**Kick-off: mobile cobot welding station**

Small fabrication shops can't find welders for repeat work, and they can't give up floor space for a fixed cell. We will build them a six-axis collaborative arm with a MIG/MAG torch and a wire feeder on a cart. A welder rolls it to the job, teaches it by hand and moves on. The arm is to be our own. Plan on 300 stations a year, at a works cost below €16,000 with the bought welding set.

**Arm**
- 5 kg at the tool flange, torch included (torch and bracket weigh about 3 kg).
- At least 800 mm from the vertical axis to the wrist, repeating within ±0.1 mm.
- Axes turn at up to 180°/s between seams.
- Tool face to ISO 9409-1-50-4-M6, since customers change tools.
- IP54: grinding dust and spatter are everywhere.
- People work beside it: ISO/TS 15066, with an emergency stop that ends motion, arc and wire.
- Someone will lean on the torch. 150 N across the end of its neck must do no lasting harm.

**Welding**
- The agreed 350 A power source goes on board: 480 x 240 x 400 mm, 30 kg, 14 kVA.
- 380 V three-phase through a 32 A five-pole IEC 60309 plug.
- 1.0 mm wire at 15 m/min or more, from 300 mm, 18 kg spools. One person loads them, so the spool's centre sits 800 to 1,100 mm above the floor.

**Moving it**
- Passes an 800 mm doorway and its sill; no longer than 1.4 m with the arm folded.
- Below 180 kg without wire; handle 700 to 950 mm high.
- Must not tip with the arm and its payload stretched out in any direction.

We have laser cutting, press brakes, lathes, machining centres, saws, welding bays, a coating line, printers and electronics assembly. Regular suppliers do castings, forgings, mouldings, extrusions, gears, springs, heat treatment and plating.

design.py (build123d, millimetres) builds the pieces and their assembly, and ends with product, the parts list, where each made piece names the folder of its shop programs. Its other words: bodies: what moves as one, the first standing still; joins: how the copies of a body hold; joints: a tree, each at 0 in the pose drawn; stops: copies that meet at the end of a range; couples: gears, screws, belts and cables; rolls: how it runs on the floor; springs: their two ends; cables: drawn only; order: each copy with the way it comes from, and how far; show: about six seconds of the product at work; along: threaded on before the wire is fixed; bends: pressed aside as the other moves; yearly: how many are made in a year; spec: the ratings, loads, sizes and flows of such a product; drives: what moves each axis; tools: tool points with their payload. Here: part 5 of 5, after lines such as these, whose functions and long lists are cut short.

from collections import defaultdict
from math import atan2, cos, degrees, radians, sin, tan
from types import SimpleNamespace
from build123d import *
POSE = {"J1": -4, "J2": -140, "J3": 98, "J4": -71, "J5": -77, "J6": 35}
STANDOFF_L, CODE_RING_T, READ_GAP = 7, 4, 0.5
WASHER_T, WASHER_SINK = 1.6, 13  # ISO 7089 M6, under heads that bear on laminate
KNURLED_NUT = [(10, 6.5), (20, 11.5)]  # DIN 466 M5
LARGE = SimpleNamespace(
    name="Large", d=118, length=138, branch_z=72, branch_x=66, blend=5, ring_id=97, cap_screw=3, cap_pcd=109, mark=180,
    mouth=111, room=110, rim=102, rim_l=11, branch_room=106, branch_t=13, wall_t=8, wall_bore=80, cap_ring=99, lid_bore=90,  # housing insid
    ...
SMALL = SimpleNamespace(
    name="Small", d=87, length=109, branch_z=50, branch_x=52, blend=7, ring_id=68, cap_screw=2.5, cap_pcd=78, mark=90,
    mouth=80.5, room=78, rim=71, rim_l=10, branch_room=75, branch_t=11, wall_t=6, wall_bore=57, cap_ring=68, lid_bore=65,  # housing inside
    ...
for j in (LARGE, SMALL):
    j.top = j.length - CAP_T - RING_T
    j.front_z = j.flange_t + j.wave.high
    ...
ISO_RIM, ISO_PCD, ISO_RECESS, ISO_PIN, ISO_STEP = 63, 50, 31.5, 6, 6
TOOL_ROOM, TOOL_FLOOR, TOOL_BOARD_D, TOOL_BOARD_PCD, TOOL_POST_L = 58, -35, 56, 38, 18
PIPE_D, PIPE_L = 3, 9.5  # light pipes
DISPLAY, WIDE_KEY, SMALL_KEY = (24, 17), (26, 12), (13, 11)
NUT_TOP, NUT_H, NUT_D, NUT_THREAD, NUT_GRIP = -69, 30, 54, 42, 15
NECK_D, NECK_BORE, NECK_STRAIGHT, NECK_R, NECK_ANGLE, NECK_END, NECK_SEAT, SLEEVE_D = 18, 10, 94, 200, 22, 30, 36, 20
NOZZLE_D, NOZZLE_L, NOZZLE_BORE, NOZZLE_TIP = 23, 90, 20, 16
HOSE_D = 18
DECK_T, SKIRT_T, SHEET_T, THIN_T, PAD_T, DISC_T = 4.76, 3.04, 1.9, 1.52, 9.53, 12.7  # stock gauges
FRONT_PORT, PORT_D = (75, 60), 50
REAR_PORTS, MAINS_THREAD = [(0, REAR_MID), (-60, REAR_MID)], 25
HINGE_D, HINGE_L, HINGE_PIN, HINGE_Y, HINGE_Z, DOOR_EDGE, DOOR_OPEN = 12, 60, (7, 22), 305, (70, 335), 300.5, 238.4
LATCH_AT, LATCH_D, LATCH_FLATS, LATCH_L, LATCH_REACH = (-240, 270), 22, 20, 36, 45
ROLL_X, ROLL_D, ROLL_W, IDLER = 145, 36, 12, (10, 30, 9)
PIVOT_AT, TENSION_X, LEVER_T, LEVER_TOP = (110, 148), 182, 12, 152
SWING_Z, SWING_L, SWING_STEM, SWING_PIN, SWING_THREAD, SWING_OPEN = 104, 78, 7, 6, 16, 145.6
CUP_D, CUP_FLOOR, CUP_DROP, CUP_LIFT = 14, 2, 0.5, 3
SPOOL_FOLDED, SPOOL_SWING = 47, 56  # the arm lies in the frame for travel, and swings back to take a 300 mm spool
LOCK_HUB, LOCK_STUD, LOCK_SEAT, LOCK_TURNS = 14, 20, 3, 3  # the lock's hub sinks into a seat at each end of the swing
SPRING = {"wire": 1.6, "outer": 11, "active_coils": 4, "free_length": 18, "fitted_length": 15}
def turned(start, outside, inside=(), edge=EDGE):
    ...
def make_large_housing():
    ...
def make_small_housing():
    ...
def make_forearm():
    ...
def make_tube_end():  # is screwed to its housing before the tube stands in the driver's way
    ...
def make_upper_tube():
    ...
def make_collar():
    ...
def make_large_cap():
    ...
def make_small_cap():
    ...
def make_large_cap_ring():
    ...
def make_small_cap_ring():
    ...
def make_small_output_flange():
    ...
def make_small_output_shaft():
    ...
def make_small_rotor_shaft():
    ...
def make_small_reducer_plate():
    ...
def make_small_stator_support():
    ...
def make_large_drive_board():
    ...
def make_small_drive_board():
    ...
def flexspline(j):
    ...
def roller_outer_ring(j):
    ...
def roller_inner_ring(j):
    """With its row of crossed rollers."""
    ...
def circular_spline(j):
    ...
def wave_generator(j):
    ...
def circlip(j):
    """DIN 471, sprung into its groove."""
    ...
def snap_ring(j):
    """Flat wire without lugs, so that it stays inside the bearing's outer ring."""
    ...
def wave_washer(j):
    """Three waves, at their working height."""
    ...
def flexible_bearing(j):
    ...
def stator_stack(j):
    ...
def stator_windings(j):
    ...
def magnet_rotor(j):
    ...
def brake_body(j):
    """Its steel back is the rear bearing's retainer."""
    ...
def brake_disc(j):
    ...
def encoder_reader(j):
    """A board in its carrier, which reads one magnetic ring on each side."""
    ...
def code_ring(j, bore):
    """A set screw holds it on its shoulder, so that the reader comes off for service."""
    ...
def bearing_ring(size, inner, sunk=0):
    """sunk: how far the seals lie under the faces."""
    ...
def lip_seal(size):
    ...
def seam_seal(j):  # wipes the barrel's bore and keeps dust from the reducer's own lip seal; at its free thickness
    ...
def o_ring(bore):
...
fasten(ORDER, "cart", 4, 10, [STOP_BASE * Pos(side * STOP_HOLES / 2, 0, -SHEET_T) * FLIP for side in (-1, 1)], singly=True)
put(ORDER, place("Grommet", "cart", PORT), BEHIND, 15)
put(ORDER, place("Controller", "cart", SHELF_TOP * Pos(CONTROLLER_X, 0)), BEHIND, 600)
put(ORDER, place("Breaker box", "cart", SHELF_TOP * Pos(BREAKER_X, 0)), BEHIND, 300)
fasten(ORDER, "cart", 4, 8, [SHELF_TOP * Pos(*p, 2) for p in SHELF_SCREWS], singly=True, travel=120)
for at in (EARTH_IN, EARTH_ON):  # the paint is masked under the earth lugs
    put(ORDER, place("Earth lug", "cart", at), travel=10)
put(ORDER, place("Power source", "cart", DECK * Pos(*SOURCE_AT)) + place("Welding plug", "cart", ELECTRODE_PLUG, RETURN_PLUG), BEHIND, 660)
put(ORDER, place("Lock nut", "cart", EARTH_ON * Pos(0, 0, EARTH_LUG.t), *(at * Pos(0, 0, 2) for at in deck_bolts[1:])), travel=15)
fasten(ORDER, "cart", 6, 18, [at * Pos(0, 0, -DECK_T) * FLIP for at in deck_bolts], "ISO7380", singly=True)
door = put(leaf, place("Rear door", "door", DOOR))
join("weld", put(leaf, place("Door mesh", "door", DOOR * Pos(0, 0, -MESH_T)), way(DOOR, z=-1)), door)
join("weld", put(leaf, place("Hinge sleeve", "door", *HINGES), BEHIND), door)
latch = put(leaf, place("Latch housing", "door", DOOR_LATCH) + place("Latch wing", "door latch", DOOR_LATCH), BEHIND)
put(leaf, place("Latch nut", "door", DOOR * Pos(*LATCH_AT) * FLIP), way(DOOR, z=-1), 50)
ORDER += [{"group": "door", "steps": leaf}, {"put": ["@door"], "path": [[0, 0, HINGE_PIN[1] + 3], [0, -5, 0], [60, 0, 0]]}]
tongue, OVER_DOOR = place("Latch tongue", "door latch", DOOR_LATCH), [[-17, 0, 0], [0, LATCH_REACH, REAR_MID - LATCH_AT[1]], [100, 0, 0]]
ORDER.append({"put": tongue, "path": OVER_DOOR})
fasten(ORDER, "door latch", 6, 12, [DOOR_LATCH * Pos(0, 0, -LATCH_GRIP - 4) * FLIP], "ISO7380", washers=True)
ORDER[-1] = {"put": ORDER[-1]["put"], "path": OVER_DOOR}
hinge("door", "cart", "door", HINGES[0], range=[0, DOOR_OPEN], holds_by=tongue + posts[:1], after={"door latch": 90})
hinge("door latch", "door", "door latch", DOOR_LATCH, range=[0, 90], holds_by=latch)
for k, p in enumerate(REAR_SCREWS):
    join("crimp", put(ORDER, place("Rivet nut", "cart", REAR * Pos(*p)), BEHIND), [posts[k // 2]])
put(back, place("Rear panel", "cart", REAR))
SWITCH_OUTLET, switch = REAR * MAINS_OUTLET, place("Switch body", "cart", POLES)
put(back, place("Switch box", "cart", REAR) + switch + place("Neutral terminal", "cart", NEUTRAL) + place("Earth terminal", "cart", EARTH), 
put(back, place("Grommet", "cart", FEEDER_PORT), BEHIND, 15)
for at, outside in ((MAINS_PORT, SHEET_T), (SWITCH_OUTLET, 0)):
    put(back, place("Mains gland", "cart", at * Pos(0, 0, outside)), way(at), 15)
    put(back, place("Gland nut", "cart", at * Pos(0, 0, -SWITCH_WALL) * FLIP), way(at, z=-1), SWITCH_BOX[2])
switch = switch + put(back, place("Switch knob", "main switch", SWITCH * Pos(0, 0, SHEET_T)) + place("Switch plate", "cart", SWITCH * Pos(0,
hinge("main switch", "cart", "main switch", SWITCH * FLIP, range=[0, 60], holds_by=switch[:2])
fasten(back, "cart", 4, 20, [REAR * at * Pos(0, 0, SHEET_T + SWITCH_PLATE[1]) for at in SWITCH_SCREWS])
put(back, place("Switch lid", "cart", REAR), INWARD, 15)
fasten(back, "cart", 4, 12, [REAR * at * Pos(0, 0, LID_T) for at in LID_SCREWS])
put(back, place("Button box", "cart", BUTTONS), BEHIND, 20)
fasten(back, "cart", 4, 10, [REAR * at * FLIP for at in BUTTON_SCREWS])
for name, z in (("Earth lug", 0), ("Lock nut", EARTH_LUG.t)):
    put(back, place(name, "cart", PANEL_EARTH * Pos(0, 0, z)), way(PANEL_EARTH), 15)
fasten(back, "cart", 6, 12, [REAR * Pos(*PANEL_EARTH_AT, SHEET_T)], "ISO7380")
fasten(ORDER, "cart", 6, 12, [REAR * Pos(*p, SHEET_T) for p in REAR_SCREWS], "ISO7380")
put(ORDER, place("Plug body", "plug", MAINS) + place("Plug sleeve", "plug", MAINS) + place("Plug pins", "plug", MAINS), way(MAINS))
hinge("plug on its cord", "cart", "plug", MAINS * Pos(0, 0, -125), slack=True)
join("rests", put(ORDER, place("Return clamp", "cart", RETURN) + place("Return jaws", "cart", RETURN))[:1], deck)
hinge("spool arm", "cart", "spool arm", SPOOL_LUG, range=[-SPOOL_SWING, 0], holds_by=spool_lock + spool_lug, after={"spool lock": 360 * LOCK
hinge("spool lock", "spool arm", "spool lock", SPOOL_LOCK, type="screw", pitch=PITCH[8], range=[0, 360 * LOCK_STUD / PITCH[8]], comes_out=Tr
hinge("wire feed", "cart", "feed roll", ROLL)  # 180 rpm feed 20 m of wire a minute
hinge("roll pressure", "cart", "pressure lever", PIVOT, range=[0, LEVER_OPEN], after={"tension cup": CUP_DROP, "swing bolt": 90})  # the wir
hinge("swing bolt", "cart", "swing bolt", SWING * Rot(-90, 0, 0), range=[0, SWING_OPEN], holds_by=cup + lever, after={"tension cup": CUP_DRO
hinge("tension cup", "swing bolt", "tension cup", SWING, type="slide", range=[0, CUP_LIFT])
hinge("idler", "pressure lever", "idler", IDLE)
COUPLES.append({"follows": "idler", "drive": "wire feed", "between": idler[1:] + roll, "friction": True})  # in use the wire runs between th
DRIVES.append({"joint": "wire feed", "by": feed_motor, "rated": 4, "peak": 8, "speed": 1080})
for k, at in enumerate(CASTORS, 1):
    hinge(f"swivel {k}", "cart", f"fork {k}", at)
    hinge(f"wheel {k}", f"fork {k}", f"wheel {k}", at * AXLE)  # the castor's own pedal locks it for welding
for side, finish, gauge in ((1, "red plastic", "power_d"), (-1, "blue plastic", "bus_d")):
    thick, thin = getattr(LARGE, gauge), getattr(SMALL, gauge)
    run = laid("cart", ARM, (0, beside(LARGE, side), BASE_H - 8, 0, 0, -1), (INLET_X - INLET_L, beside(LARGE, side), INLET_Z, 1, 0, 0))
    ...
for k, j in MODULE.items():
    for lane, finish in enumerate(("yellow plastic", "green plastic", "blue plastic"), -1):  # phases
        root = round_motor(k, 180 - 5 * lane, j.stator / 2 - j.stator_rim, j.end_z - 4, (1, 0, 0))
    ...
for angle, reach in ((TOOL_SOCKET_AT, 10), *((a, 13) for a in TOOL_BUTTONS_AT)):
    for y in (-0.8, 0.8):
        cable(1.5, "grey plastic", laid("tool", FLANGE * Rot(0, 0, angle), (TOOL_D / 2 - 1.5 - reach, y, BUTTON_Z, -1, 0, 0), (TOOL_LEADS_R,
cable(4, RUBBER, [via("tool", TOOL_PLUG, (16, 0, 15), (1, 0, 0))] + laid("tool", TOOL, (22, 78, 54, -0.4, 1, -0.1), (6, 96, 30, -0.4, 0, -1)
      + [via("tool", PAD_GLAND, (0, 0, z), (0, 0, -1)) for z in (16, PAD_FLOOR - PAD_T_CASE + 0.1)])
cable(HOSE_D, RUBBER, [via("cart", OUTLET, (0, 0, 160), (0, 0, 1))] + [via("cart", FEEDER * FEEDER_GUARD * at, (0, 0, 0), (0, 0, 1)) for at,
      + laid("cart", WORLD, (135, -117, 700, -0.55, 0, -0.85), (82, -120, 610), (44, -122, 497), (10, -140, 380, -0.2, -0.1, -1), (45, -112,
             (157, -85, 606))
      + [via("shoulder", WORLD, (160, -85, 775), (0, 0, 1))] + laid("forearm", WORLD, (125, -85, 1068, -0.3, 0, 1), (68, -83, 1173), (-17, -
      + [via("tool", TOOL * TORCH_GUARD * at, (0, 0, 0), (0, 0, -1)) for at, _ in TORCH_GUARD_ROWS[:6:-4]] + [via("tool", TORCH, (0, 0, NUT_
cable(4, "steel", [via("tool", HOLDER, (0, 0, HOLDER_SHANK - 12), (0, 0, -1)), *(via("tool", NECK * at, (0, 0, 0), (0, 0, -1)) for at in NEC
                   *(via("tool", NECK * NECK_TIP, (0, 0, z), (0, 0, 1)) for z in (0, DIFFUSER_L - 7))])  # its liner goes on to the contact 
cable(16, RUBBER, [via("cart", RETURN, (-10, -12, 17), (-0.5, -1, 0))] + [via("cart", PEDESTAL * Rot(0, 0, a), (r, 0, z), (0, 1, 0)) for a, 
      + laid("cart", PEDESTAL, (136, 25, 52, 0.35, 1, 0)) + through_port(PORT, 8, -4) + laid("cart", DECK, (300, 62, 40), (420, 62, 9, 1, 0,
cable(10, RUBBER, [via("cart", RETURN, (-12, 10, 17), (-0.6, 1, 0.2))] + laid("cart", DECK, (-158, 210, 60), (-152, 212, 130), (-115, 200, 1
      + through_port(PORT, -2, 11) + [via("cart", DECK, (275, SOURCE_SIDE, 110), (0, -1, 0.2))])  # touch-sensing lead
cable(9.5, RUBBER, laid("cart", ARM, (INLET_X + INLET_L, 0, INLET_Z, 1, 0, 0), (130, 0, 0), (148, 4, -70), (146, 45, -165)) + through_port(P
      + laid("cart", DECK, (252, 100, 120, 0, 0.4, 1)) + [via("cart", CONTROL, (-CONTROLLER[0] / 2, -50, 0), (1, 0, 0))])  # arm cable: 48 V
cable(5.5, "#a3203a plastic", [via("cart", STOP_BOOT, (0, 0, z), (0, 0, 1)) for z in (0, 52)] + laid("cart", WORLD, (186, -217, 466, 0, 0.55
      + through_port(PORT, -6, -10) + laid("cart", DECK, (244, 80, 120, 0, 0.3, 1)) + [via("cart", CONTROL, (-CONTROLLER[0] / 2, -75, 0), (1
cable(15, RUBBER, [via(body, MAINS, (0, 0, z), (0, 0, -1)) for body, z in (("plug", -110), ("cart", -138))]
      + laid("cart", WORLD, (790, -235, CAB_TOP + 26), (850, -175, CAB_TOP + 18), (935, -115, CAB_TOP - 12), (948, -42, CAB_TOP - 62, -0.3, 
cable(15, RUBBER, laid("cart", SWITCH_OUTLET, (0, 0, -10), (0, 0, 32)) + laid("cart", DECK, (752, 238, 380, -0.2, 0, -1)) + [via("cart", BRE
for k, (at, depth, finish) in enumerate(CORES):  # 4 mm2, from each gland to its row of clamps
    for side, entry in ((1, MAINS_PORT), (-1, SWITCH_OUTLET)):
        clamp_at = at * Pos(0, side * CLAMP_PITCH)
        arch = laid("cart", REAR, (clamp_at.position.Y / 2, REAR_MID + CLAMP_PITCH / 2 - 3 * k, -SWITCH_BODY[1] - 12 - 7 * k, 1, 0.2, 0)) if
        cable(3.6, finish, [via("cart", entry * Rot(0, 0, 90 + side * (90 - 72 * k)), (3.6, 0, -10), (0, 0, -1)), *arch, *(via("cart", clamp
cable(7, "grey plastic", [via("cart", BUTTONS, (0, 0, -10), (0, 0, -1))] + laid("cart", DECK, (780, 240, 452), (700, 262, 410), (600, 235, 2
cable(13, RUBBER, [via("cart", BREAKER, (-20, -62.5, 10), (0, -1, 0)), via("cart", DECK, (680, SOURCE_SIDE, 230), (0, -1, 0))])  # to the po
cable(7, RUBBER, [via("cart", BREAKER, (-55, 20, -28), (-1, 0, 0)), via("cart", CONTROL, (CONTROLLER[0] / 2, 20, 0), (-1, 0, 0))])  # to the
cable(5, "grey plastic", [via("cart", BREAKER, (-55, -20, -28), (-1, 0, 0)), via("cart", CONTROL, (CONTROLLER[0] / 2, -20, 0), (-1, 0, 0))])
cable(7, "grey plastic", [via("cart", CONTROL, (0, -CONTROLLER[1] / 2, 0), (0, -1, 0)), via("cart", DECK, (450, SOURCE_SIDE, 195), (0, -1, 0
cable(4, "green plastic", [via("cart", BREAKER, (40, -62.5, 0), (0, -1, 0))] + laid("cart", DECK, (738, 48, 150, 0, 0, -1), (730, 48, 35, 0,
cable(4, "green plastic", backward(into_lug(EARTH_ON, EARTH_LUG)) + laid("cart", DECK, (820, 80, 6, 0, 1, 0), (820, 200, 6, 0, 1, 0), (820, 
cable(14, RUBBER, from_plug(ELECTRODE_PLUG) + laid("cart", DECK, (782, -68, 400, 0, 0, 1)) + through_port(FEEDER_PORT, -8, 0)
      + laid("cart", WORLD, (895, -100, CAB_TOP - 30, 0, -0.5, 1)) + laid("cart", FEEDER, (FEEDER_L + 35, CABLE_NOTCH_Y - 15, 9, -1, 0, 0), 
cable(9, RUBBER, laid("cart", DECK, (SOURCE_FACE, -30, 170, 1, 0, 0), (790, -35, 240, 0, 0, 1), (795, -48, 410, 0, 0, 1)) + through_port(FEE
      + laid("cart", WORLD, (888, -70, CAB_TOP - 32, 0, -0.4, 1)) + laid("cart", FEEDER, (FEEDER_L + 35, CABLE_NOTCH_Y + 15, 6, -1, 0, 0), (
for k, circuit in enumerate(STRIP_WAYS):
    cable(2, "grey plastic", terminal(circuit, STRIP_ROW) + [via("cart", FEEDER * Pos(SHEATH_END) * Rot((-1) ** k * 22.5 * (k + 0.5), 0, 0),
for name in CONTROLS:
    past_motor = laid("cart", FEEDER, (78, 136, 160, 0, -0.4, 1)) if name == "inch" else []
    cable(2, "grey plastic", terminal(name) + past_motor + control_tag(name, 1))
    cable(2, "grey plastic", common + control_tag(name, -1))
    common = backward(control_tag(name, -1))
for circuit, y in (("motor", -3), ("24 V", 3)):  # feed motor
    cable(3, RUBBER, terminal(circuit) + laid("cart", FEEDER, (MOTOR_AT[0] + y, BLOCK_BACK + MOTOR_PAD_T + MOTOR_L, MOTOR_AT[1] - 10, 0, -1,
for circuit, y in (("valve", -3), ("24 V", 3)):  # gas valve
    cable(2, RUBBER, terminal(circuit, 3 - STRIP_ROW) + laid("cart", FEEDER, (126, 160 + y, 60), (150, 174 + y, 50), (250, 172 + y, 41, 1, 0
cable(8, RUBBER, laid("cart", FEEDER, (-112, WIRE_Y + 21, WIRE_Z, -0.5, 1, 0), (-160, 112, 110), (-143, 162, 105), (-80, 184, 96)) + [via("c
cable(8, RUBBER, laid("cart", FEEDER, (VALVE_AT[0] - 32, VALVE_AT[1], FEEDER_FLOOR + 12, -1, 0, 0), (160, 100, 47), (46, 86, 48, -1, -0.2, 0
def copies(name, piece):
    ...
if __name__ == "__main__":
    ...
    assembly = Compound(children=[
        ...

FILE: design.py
        *copies("Large motor code ring", code_ring(LARGE, LARGE.code_seat)),  # Large motor code ring
        *copies("Large encoder reader", encoder_reader(LARGE)),  # Large encoder reader
        *copies("Board standoff", hexagon(5.5, STANDOFF_L, 3, 5.5, 12)),  # Board standoff
        *copies("Large output code ring", code_ring(LARGE, LARGE.ring_seat)),  # Large output code ring
        *copies("Large housing", make_large_housing()),  # Large housing
        *copies("Large drive board", make_large_drive_board()),  # Large drive board
        *copies("Cap screw M3x6", screw("ISO4762", 3, 6)),  # Cap screw M3x6
        *copies("Large cap", make_large_cap()),  # Large cap
        *copies("Large cap seal", o_ring(LARGE.cap_ring)),  # Large cap seal
        *copies("Large cap ring", make_large_cap_ring()),  # Large cap ring
        *copies("Countersunk screw M3x10", screw("ISO10642", 3, 10)),  # Countersunk screw M3x10
        *copies("Upper tube", make_upper_tube()),  # Upper tube
        *copies("Tube end", make_tube_end()),  # Tube end
        *copies("Countersunk screw M4x10", screw("ISO10642", 4, 10)),  # Countersunk screw M4x10
        *copies("Cap screw M4x16", screw("ISO4762", 4, 16)),  # Cap screw M4x16
        *copies("Collar", make_collar()),  # Collar
        *copies("Forearm", make_forearm()),  # Forearm
        *copies("Small housing", make_small_housing()),  # Small housing
        *copies("Small output flange", make_small_output_flange()),  # Small output flange
        *copies("Small seam seal", seam_seal(SMALL)),  # Small seam seal
        *copies("Small output shaft", make_small_output_shaft()),  # Small output shaft
        *copies("Small front bearing outer", bearing_ring(SMALL.front, False)),  # Small front bearing outer
        *copies("Small front bearing inner", bearing_ring(SMALL.front, True)),  # Small front bearing inner
        *copies("Small flexspline", flexspline(SMALL)),  # Small flexspline
        *copies("Small wave generator", wave_generator(SMALL)),  # Small wave generator
        *copies("Small flexible bearing", flexible_bearing(SMALL)),  # Small flexible bearing
        *copies("Small roller outer ring", roller_outer_ring(SMALL)),  # Small roller outer ring
        *copies("Small roller inner ring", roller_inner_ring(SMALL)),  # Small roller inner ring
        *copies("Small circular spline", circular_spline(SMALL)),  # Small circular spline
        *copies("Small reducer plate", make_small_reducer_plate()),  # Small reducer plate
        *copies("Cap screw M3x16", screw("ISO4762", 3, 16)),  # Cap screw M3x16
        *copies("Small shaft seal", lip_seal(SMALL.seal)),  # Small shaft seal
        *copies("Small rotor shaft", make_small_rotor_shaft()),  # Small rotor shaft
        *copies("Small rotor", magnet_rotor(SMALL)),  # Small rotor
        *copies("Small stator support", make_small_stator_support()),  # Small stator support
        *copies("Small stator", stator_stack(SMALL)),  # Small stator
        *copies("Small rear bearing outer", bearing_ring(SMALL.rear, False, 0.3)),  # Small rear bearing outer
        *copies("Small rear bearing inner", bearing_ring(SMALL.rear, True)),  # Small rear bearing inner
        *copies("Small steady bearing outer", bearing_ring(SMALL.steady, False)),  # Small steady bearing outer
        *copies("Small steady bearing inner", bearing_ring(SMALL.steady, True)),  # Small steady bearing inner
        *copies("Small wave washer", wave_washer(SMALL)),  # Small wave washer
        *copies("Small circlip", circlip(SMALL)),  # Small circlip
        *copies("Small snap ring", snap_ring(SMALL)),  # Small snap ring
        *copies("Small roller seal", lip_seal(SMALL.gear_seal)),  # Small roller seal
        *copies("Cap screw M2.5x8", screw("ISO4762", 2.5, 8)),  # Cap screw M2.5x8
        *copies("Small windings", stator_windings(SMALL)),  # Small windings
        *copies("Small brake", brake_body(SMALL)),  # Small brake
        *copies("Small brake disc", brake_disc(SMALL)),  # Small brake disc
        *copies("Dowel 3x20", pin(3, 20)),  # Dowel 3x20
        *copies("Cap screw M3x18", screw("ISO4762", 3, 18)),  # Cap screw M3x18
        *copies("Small motor code ring", code_ring(SMALL, SMALL.code_seat)),  # Small motor code ring
        *copies("Small encoder reader", encoder_reader(SMALL)),  # Small encoder reader
        *copies("Small output code ring", code_ring(SMALL, SMALL.ring_seat)),  # Small output code ring
        *copies("Small drive board", make_small_drive_board()),  # Small drive board
        *copies("Small cap", make_small_cap()),  # Small cap
        *copies("Small cap seal", o_ring(SMALL.cap_ring)),  # Small cap seal
        *copies("Small cap ring", make_small_cap_ring()),  # Small cap ring
        *copies("Countersunk screw M2.5x10", screw("ISO10642", 2.5, 10)),  # Countersunk screw M2.5x10
        *copies("Tool head", make_tool_head()),  # Tool head
        *copies("Tool flange", make_tool_flange()),  # Tool flange
        *copies("Tool standoff", hexagon(5.5, TOOL_POST_L, 3, 5.5, 6)),  # Tool standoff
        *copies("Tool socket", elbow_plug()),  # Tool socket
        *copies("Teach button", turned(-13, [(12, 0), (14, 2), (10, 2.5)])),  # Teach button
        *copies("Tool board", make_tool_board()),  # Tool board
        *copies("Light pipe", turned(0, [(PIPE_D - 0.1, PIPE_L)], edge=0.1)),  # Light pipe
        *copies("Light ring", make_light_ring()),  # Light ring
        *copies("Cap screw M3x30", screw("ISO4762", 3, 30)),  # Cap screw M3x30
        *copies("Cap screw M8x25", screw("ISO4762", 8, 25)),  # Cap screw M8x25
        *copies("Dowel 6x12", pin(6, 12)),  # Dowel 6x12
        *copies("Insulator", make_insulator()),  # Insulator
        *copies("Dowel 4x12", pin(4, 12)),  # Dowel 4x12
        *copies("Washer", turned(0, [(12, WASHER_T)], [(6.4, WASHER_T)], edge=0)),  # Washer
        *copies("Button screw M6x16", screw("ISO7380", 6, 16)),  # Button screw M6x16
        *copies("Keypad case", make_keypad_case()),  # Keypad case
        *copies("Keypad board", make_keypad_board()),  # Keypad board
        *copies("Display", key_switch(DISPLAY, 0.2)),  # Display
        *copies("Record key", key_switch(WIDE_KEY, 2)),  # Record key
        *copies("Weld key", key_switch(WIDE_KEY, 2)),  # Weld key
        *copies("Small key", key_switch(SMALL_KEY, 2)),  # Small key
        *copies("Button screw M2.5x6", screw("ISO7380", 2.5, 6)),  # Button screw M2.5x6
        *copies("Keypad cover", make_keypad_cover()),  # Keypad cover
        *copies("Keypad gland", gland(8, 6, 4.5)),  # Keypad gland
        *copies("Mount plate", make_mount_plate()),  # Mount plate
        *copies("Countersunk screw M6x16", screw("ISO10642", 6, 16)),  # Countersunk screw M6x16
        *copies("Button screw M5x18", screw("ISO7380", 5, 18)),  # Button screw M5x18
        *copies("Torch strut", make_torch_strut()),  # Torch strut
        *copies("Button screw M6x18", screw("ISO7380", 6, 18)),  # Button screw M6x18
        *copies("Torch clamp", make_torch_clamp()),  # Torch clamp
        *copies("Button screw M5x20", screw("ISO7380", 5, 20)),  # Button screw M5x20
        *copies("Torch body", make_torch_body()),  # Torch body
        *copies("Set screw M6x10", screw("ISO4026", 6, 10)),  # Set screw M6x10
        *copies("Neck holder", make_neck_holder()),  # Neck holder
        *copies("Dowel 4x6", pin(4, 6)),  # Dowel 4x6
        *copies("Cap screw M4x12", screw("ISO4762", 4, 12)),  # Cap screw M4x12
        *copies("Neck seal", o_ring(NECK_D)),  # Neck seal
        *copies("Holder cover", make_holder_cover()),  # Holder cover
        *copies("Torch cable boot", cable_end()),  # Torch cable boot
        *copies("Torch nut", make_torch_nut()),  # Torch nut
        *copies("Torch cable guard", spring_guard(TORCH_GUARD_ROWS, 2.5)),  # Torch cable guard
        *copies("Neck", make_neck()),  # Neck
        *copies("Neck sleeve", make_neck_sleeve()),  # Neck sleeve
        *copies("Diffuser", make_diffuser()),  # Diffuser
        *copies("Contact tip", turned(-7, [(6, 0), (8, 14), (8, 5, 21)], [(1.2, 21)])),  # Contact tip
        *copies("Nozzle bush", make_nozzle_bush()),  # Nozzle bush
        *copies("Bush shell", make_bush_shell()),  # Bush shell
        *copies("Nozzle", make_nozzle()),  # Nozzle
        *copies("Feeder floor", make_feeder_floor()),  # Feeder floor
        *copies("Spool lug", make_spool_lug()),  # Spool lug
        *copies("Feeder side", make_feeder_side()),  # Feeder side
        *copies("Feeder grip", make_feeder_grip()),  # Feeder grip
        *copies("Feeder hoop", make_feeder_hoop()),  # Feeder hoop
        *copies("Feeder tie", make_feeder_tie()),  # Feeder tie
        *copies("Control box", make_control_box()),  # Control box
        *copies("Foot tab", make_foot_tab()),  # Foot tab
        *copies("Tie mount", make_tie_mount()),  # Tie mount
        *copies("Button screw M4x8", screw("ISO7380", 4, 8)),  # Button screw M4x8
        *copies("Terminal strip", make_terminal_strip()),  # Terminal strip
        *copies("Cap screw M4x8", screw("ISO4762", 4, 8)),  # Cap screw M4x8
        *copies("Potentiometer spindle", turned(-10, [(6, 14)], edge=0.3)),  # Potentiometer spindle
        *copies("Potentiometer", turned(-14, [(24, 0), (10, 5.4)], [(0, -10), (6.1, 5.4)], edge=0.3)),  # Potentiometer
        *copies("Inch button", turned(-14, [(10, 0), (7, 7), (5, 11)], edge=0.3)),  # Inch button
        *copies("Trigger plug", turned(-10, [(12, 0), (16, 10), (13, 24), (13, 10, 30)])),  # Trigger plug
        *copies("Trigger nut", hexagon(15, 3, 12)),  # Trigger nut
        *copies("Fascia", make_fascia()),  # Fascia
        *copies("Panel nut", hexagon(13, 2, 10)),  # Panel nut
        *copies("Button nut", hexagon(10, 2, 7)),  # Button nut
        *copies("Knob", make_knob()),  # Knob
        *copies("Feed block", make_feed_block()),  # Feed block
        *copies("Outlet guide", make_outlet_guide()),  # Outlet guide
        *copies("Inlet guide", make_inlet_guide()),  # Inlet guide
        *copies("Set screw M5x8", screw("ISO4026", 5, 8)),  # Set screw M5x8
        *copies("Block foot", make_block_foot()),  # Block foot
        *copies("Cap screw M6x20", screw("ISO4762", 6, 20)),  # Cap screw M6x20
        *copies("Current lug", cable_lug(CURRENT_LUG)),  # Current lug
        *copies("Cap screw M10x16", screw("ISO4762", 10, 16)),  # Cap screw M10x16
        *copies("Feed motor", make_feed_motor()),  # Feed motor
        *copies("Feed shaft", make_feed_shaft()),  # Feed shaft
        *copies("Motor insulator", make_motor_insulator()),  # Motor insulator
        *copies("Motor bush", make_motor_bush()),  # Motor bush
        *copies("Cap screw M6x30", screw("ISO4762", 6, 30)),  # Cap screw M6x30
        *copies("Feed roll", make_feed_roll()),  # Feed roll
        *copies("Roll hub", make_roll_hub()),  # Roll hub
        *copies("Roll screw", thumb_screw(5, 10, 28, 12)),  # Roll screw
        *copies("Pressure lever", make_pressure_lever()),  # Pressure lever
        *copies("Idler spacer", turned(0, [(16, 1)], [(IDLER[0] + 0.1, 1)], edge=0)),  # Idler spacer
        *copies("Idler inner", bearing_ring(IDLER, True)),  # Idler inner
        *copies("Idler outer", bearing_ring(IDLER, False)),  # Idler outer
        *copies("Idler screw", shoulder_screw(10, 10, 13)),  # Idler screw
        *copies("Pivot screw", shoulder_screw(8, LEVER_T + 0.2, 11)),  # Pivot screw
        *copies("Tension spring", make_tension_spring()),  # Tension spring
        *copies("Swing bolt", make_swing_bolt()),  # Swing bolt
        *copies("Tension cup", make_tension_cup()),  # Tension cup
        *copies("Tension nut", turned(0, KNURLED_NUT, [(5, KNURLED_NUT[-1][1])], edge=0)),  # Tension nut

        *copies("Swing pivot", shoulder_screw(SWING_PIN, LEVER_T + 0.2, 9.5)),  # Swing pivot
        *copies("Torch socket", turned(-14, [(12, 0), (30, 36)], [(4, 36)])),  # Torch socket
        *copies("Socket collar", turned(8, [(42, 22)], [(30, 22)], edge=2)),  # Socket collar
        *copies("Spool arm", make_spool_arm()),  # Spool arm
        *copies("Spool hub", make_spool_hub()),  # Spool hub
        *copies("Spool boss", make_spool_boss()),  # Spool boss
        *copies("Spool pivot", shoulder_screw(10, 10, 13)),  # Spool pivot
        *copies("Spool lock", make_spool_lock()),  # Spool lock
        *copies("Gas valve", make_gas_valve()),  # Gas valve
        *copies("Feeder foot", make_feeder_foot()),  # Feeder foot
        *copies("Euro plug", turned(0, [(44, 22), (38, 112), (43, 120), (40, 124), (43, 132), (43, 34, 136)], [(30, 12), (6, 136)])),  # Euro plug
        *copies("Plug ferrule", turned(0, [(30, 20.6)], [(HOSE_D + 0.5, 20.6)], edge=2)),  # Plug ferrule
        *copies("Plug cable guard", spring_guard(FEEDER_GUARD_ROWS, 2.5)),  # Plug cable guard
        *copies("Stop box", make_stop_box()),  # Stop box
        *copies("Stop button", make_stop_button()),  # Stop button
        *copies("Stop boot", make_stop_boot()),  # Stop boot
        *copies("Cap screw M4x10", screw("ISO4762", 4, 10)),  # Cap screw M4x10
        *copies("Grommet", turned(-2, [(PORT_D + 3, 0), (PORT_D, SHEET_T), (PORT_D + 8, SHEET_T + 3)], [(PORT_D - 10, SHEET_T + 3)])),  # Grommet
        *copies("Controller", make_controller()),  # Controller
        *copies("Breaker box", make_breaker_box()),  # Breaker box
        *copies("Earth lug", cable_lug(EARTH_LUG)),  # Earth lug
        *copies("Power source", make_power_source()),  # Power source
        *copies("Welding plug", make_welding_plug()),  # Welding plug
        *copies("Lock nut", make_lock_nut()),  # Lock nut
        *copies("Rear panel", make_rear_panel()),  # Rear panel
        *copies("Rear door", make_rear_door()),  # Rear door
        *copies("Door mesh", make_door_mesh()),  # Door mesh
        *copies("Hinge pin", make_hinge_pin()),  # Hinge pin
        *copies("Hinge sleeve", make_hinge_sleeve()),  # Hinge sleeve
        *copies("Latch housing", make_latch_housing()),  # Latch housing
        *copies("Latch wing", make_latch_wing()),  # Latch wing
        *copies("Latch tongue", make_latch_tongue()),  # Latch tongue
        *copies("Latch nut", hexagon(27, 5, LATCH_D)),  # Latch nut
        *copies("Switch plate", make_switch_plate()),  # Switch plate
        *copies("Switch body", make_switch_body()),  # Switch body
        *copies("Switch box", make_switch_box()),  # Switch box
        *copies("Switch lid", make_switch_lid()),  # Switch lid
        *copies("Neutral terminal", make_through_terminal()),  # Neutral terminal
        *copies("Earth terminal", make_through_terminal()),  # Earth terminal
        *copies("Switch knob", make_switch_knob()),  # Switch knob
        *copies("Button box", make_button_box()),  # Button box
        *copies("Mains gland", gland(MAINS_THREAD, 10, 15)),  # Mains gland
        *copies("Gland nut", hexagon(32, 6, MAINS_THREAD)),  # Gland nut
        *copies("Button screw M6x12", screw("ISO7380", 6, 12)),  # Button screw M6x12
        *copies("Plug body", make_plug_body()),  # Plug body
        *copies("Plug sleeve", make_plug_sleeve()),  # Plug sleeve
        *copies("Plug pins", make_plug_pins()),  # Plug pins
        *copies("Return clamp", make_return_clamp()),  # Return clamp
        *copies("Return jaws", make_return_jaws()),  # Return jaws
    ])

SEAM_RUN = [(-35, 58, -16, -30, -35, -1), (-20, 44, -1, -37, -32, -16), (0, 35, 8, -42, -25, -36), (24, 32, 11, -44, -16, -58), (44, 37, 7, -45, -7, -76)]  # a straight seam, 600 long
OVER_START, OVER_END = (-35, 59, -27, -20, -35, -1), (44, 38, -4, -35, -7, -76)


def go(angles, seconds, **words):
    return {"move": dict(zip([*POSE, "wire feed"], angles)), "seconds": seconds, **words}

product = {
    "name": "Cobot welding station on a cart",
    "yearly": 300,
    "pieces": PIECES,
    "bodies": BODIES,
    "joins": JOINS,
    "joints": JOINTS,
    "couples": COUPLES,
    "drives": DRIVES,
    "stops": [{"joint": "roll pressure", "at": 0, "between": idler[1:] + roll},
              {"joint": "swing bolt", "at": 0, "between": swing_bolt + lever},
              {"joint": "tension cup", "at": 0, "between": cup + lever},
              {"joint": "tension cup", "at": CUP_LIFT, "between": cup + tension_nut},
              *({"joint": "door", "at": end, "between": door + [post]} for end, post in zip((0, DOOR_OPEN), posts)),
              *({"joint": "spool arm", "at": end, "between": spool_lock + spool_lug} for end in (-SPOOL_SWING, 0))],
    "springs": [{"copy": spring[0], "from": ["tension cup", spot(TENSION)], "to": ["swing bolt", spot(TENSION, z=SPRING["fitted_length"])]}],
    "bends": [guard + ["Small housing-1"], guard + ["Forearm-1"]],  # the spring guard and its cable give way together
    "rolls": {"along": [1, 0, 0], "wheels": WHEELS},
    "tools": [{"on": tool_flange[0], "at": spot(TOOL), "payload_kg": 5}],  # the torch's 3 kg are part of this payload, not a load on top of it
    "cables": CABLES,
    "order": ORDER,
    "show": [{"move": {"spool lock": 360 * LOCK_TURNS, "main switch": 60}, "seconds": 0.2}, {"move": {"current": 150, "voltage": 90, "spool arm": -SPOOL_SWING}, "seconds": 0.5},
             {"move": {"spool lock": 0}, "seconds": 0.2}, go(OVER_START, 1), go(SEAM_RUN[0], 0.4),
             *(go((*angles, 720 * k), 0.8, steady=True) for k, angles in enumerate(SEAM_RUN[1:], 1)), go(OVER_END, 0.4), go([0] * 6, 1.1)],
    "spec": {"grams": 151000,  # the arm's 22 kg, and an estimate for torch, cart, feeder and power source
             "volts": 380,
             "mates": [[tool_flange[0], f"PCD {ISO_PCD}"]],
             "loads": [{"on": spool_hub[0], "newtons": 180, "way": [0, 0, -1]}, {"on": neck[0], "newtons": 150, "way": way(TOOL, 1, 0, 0), "at": spot(NECK * NECK_TIP)}],  # a full spool; a hand on the torch
             "flows": [{"of": "argon", "bar": 0.5, "in": spot(TORCH, z=NUT_TOP + 60), "out": spot(NOZZLE, z=NOZZLE_L - 1), "bore": 2}]},
}
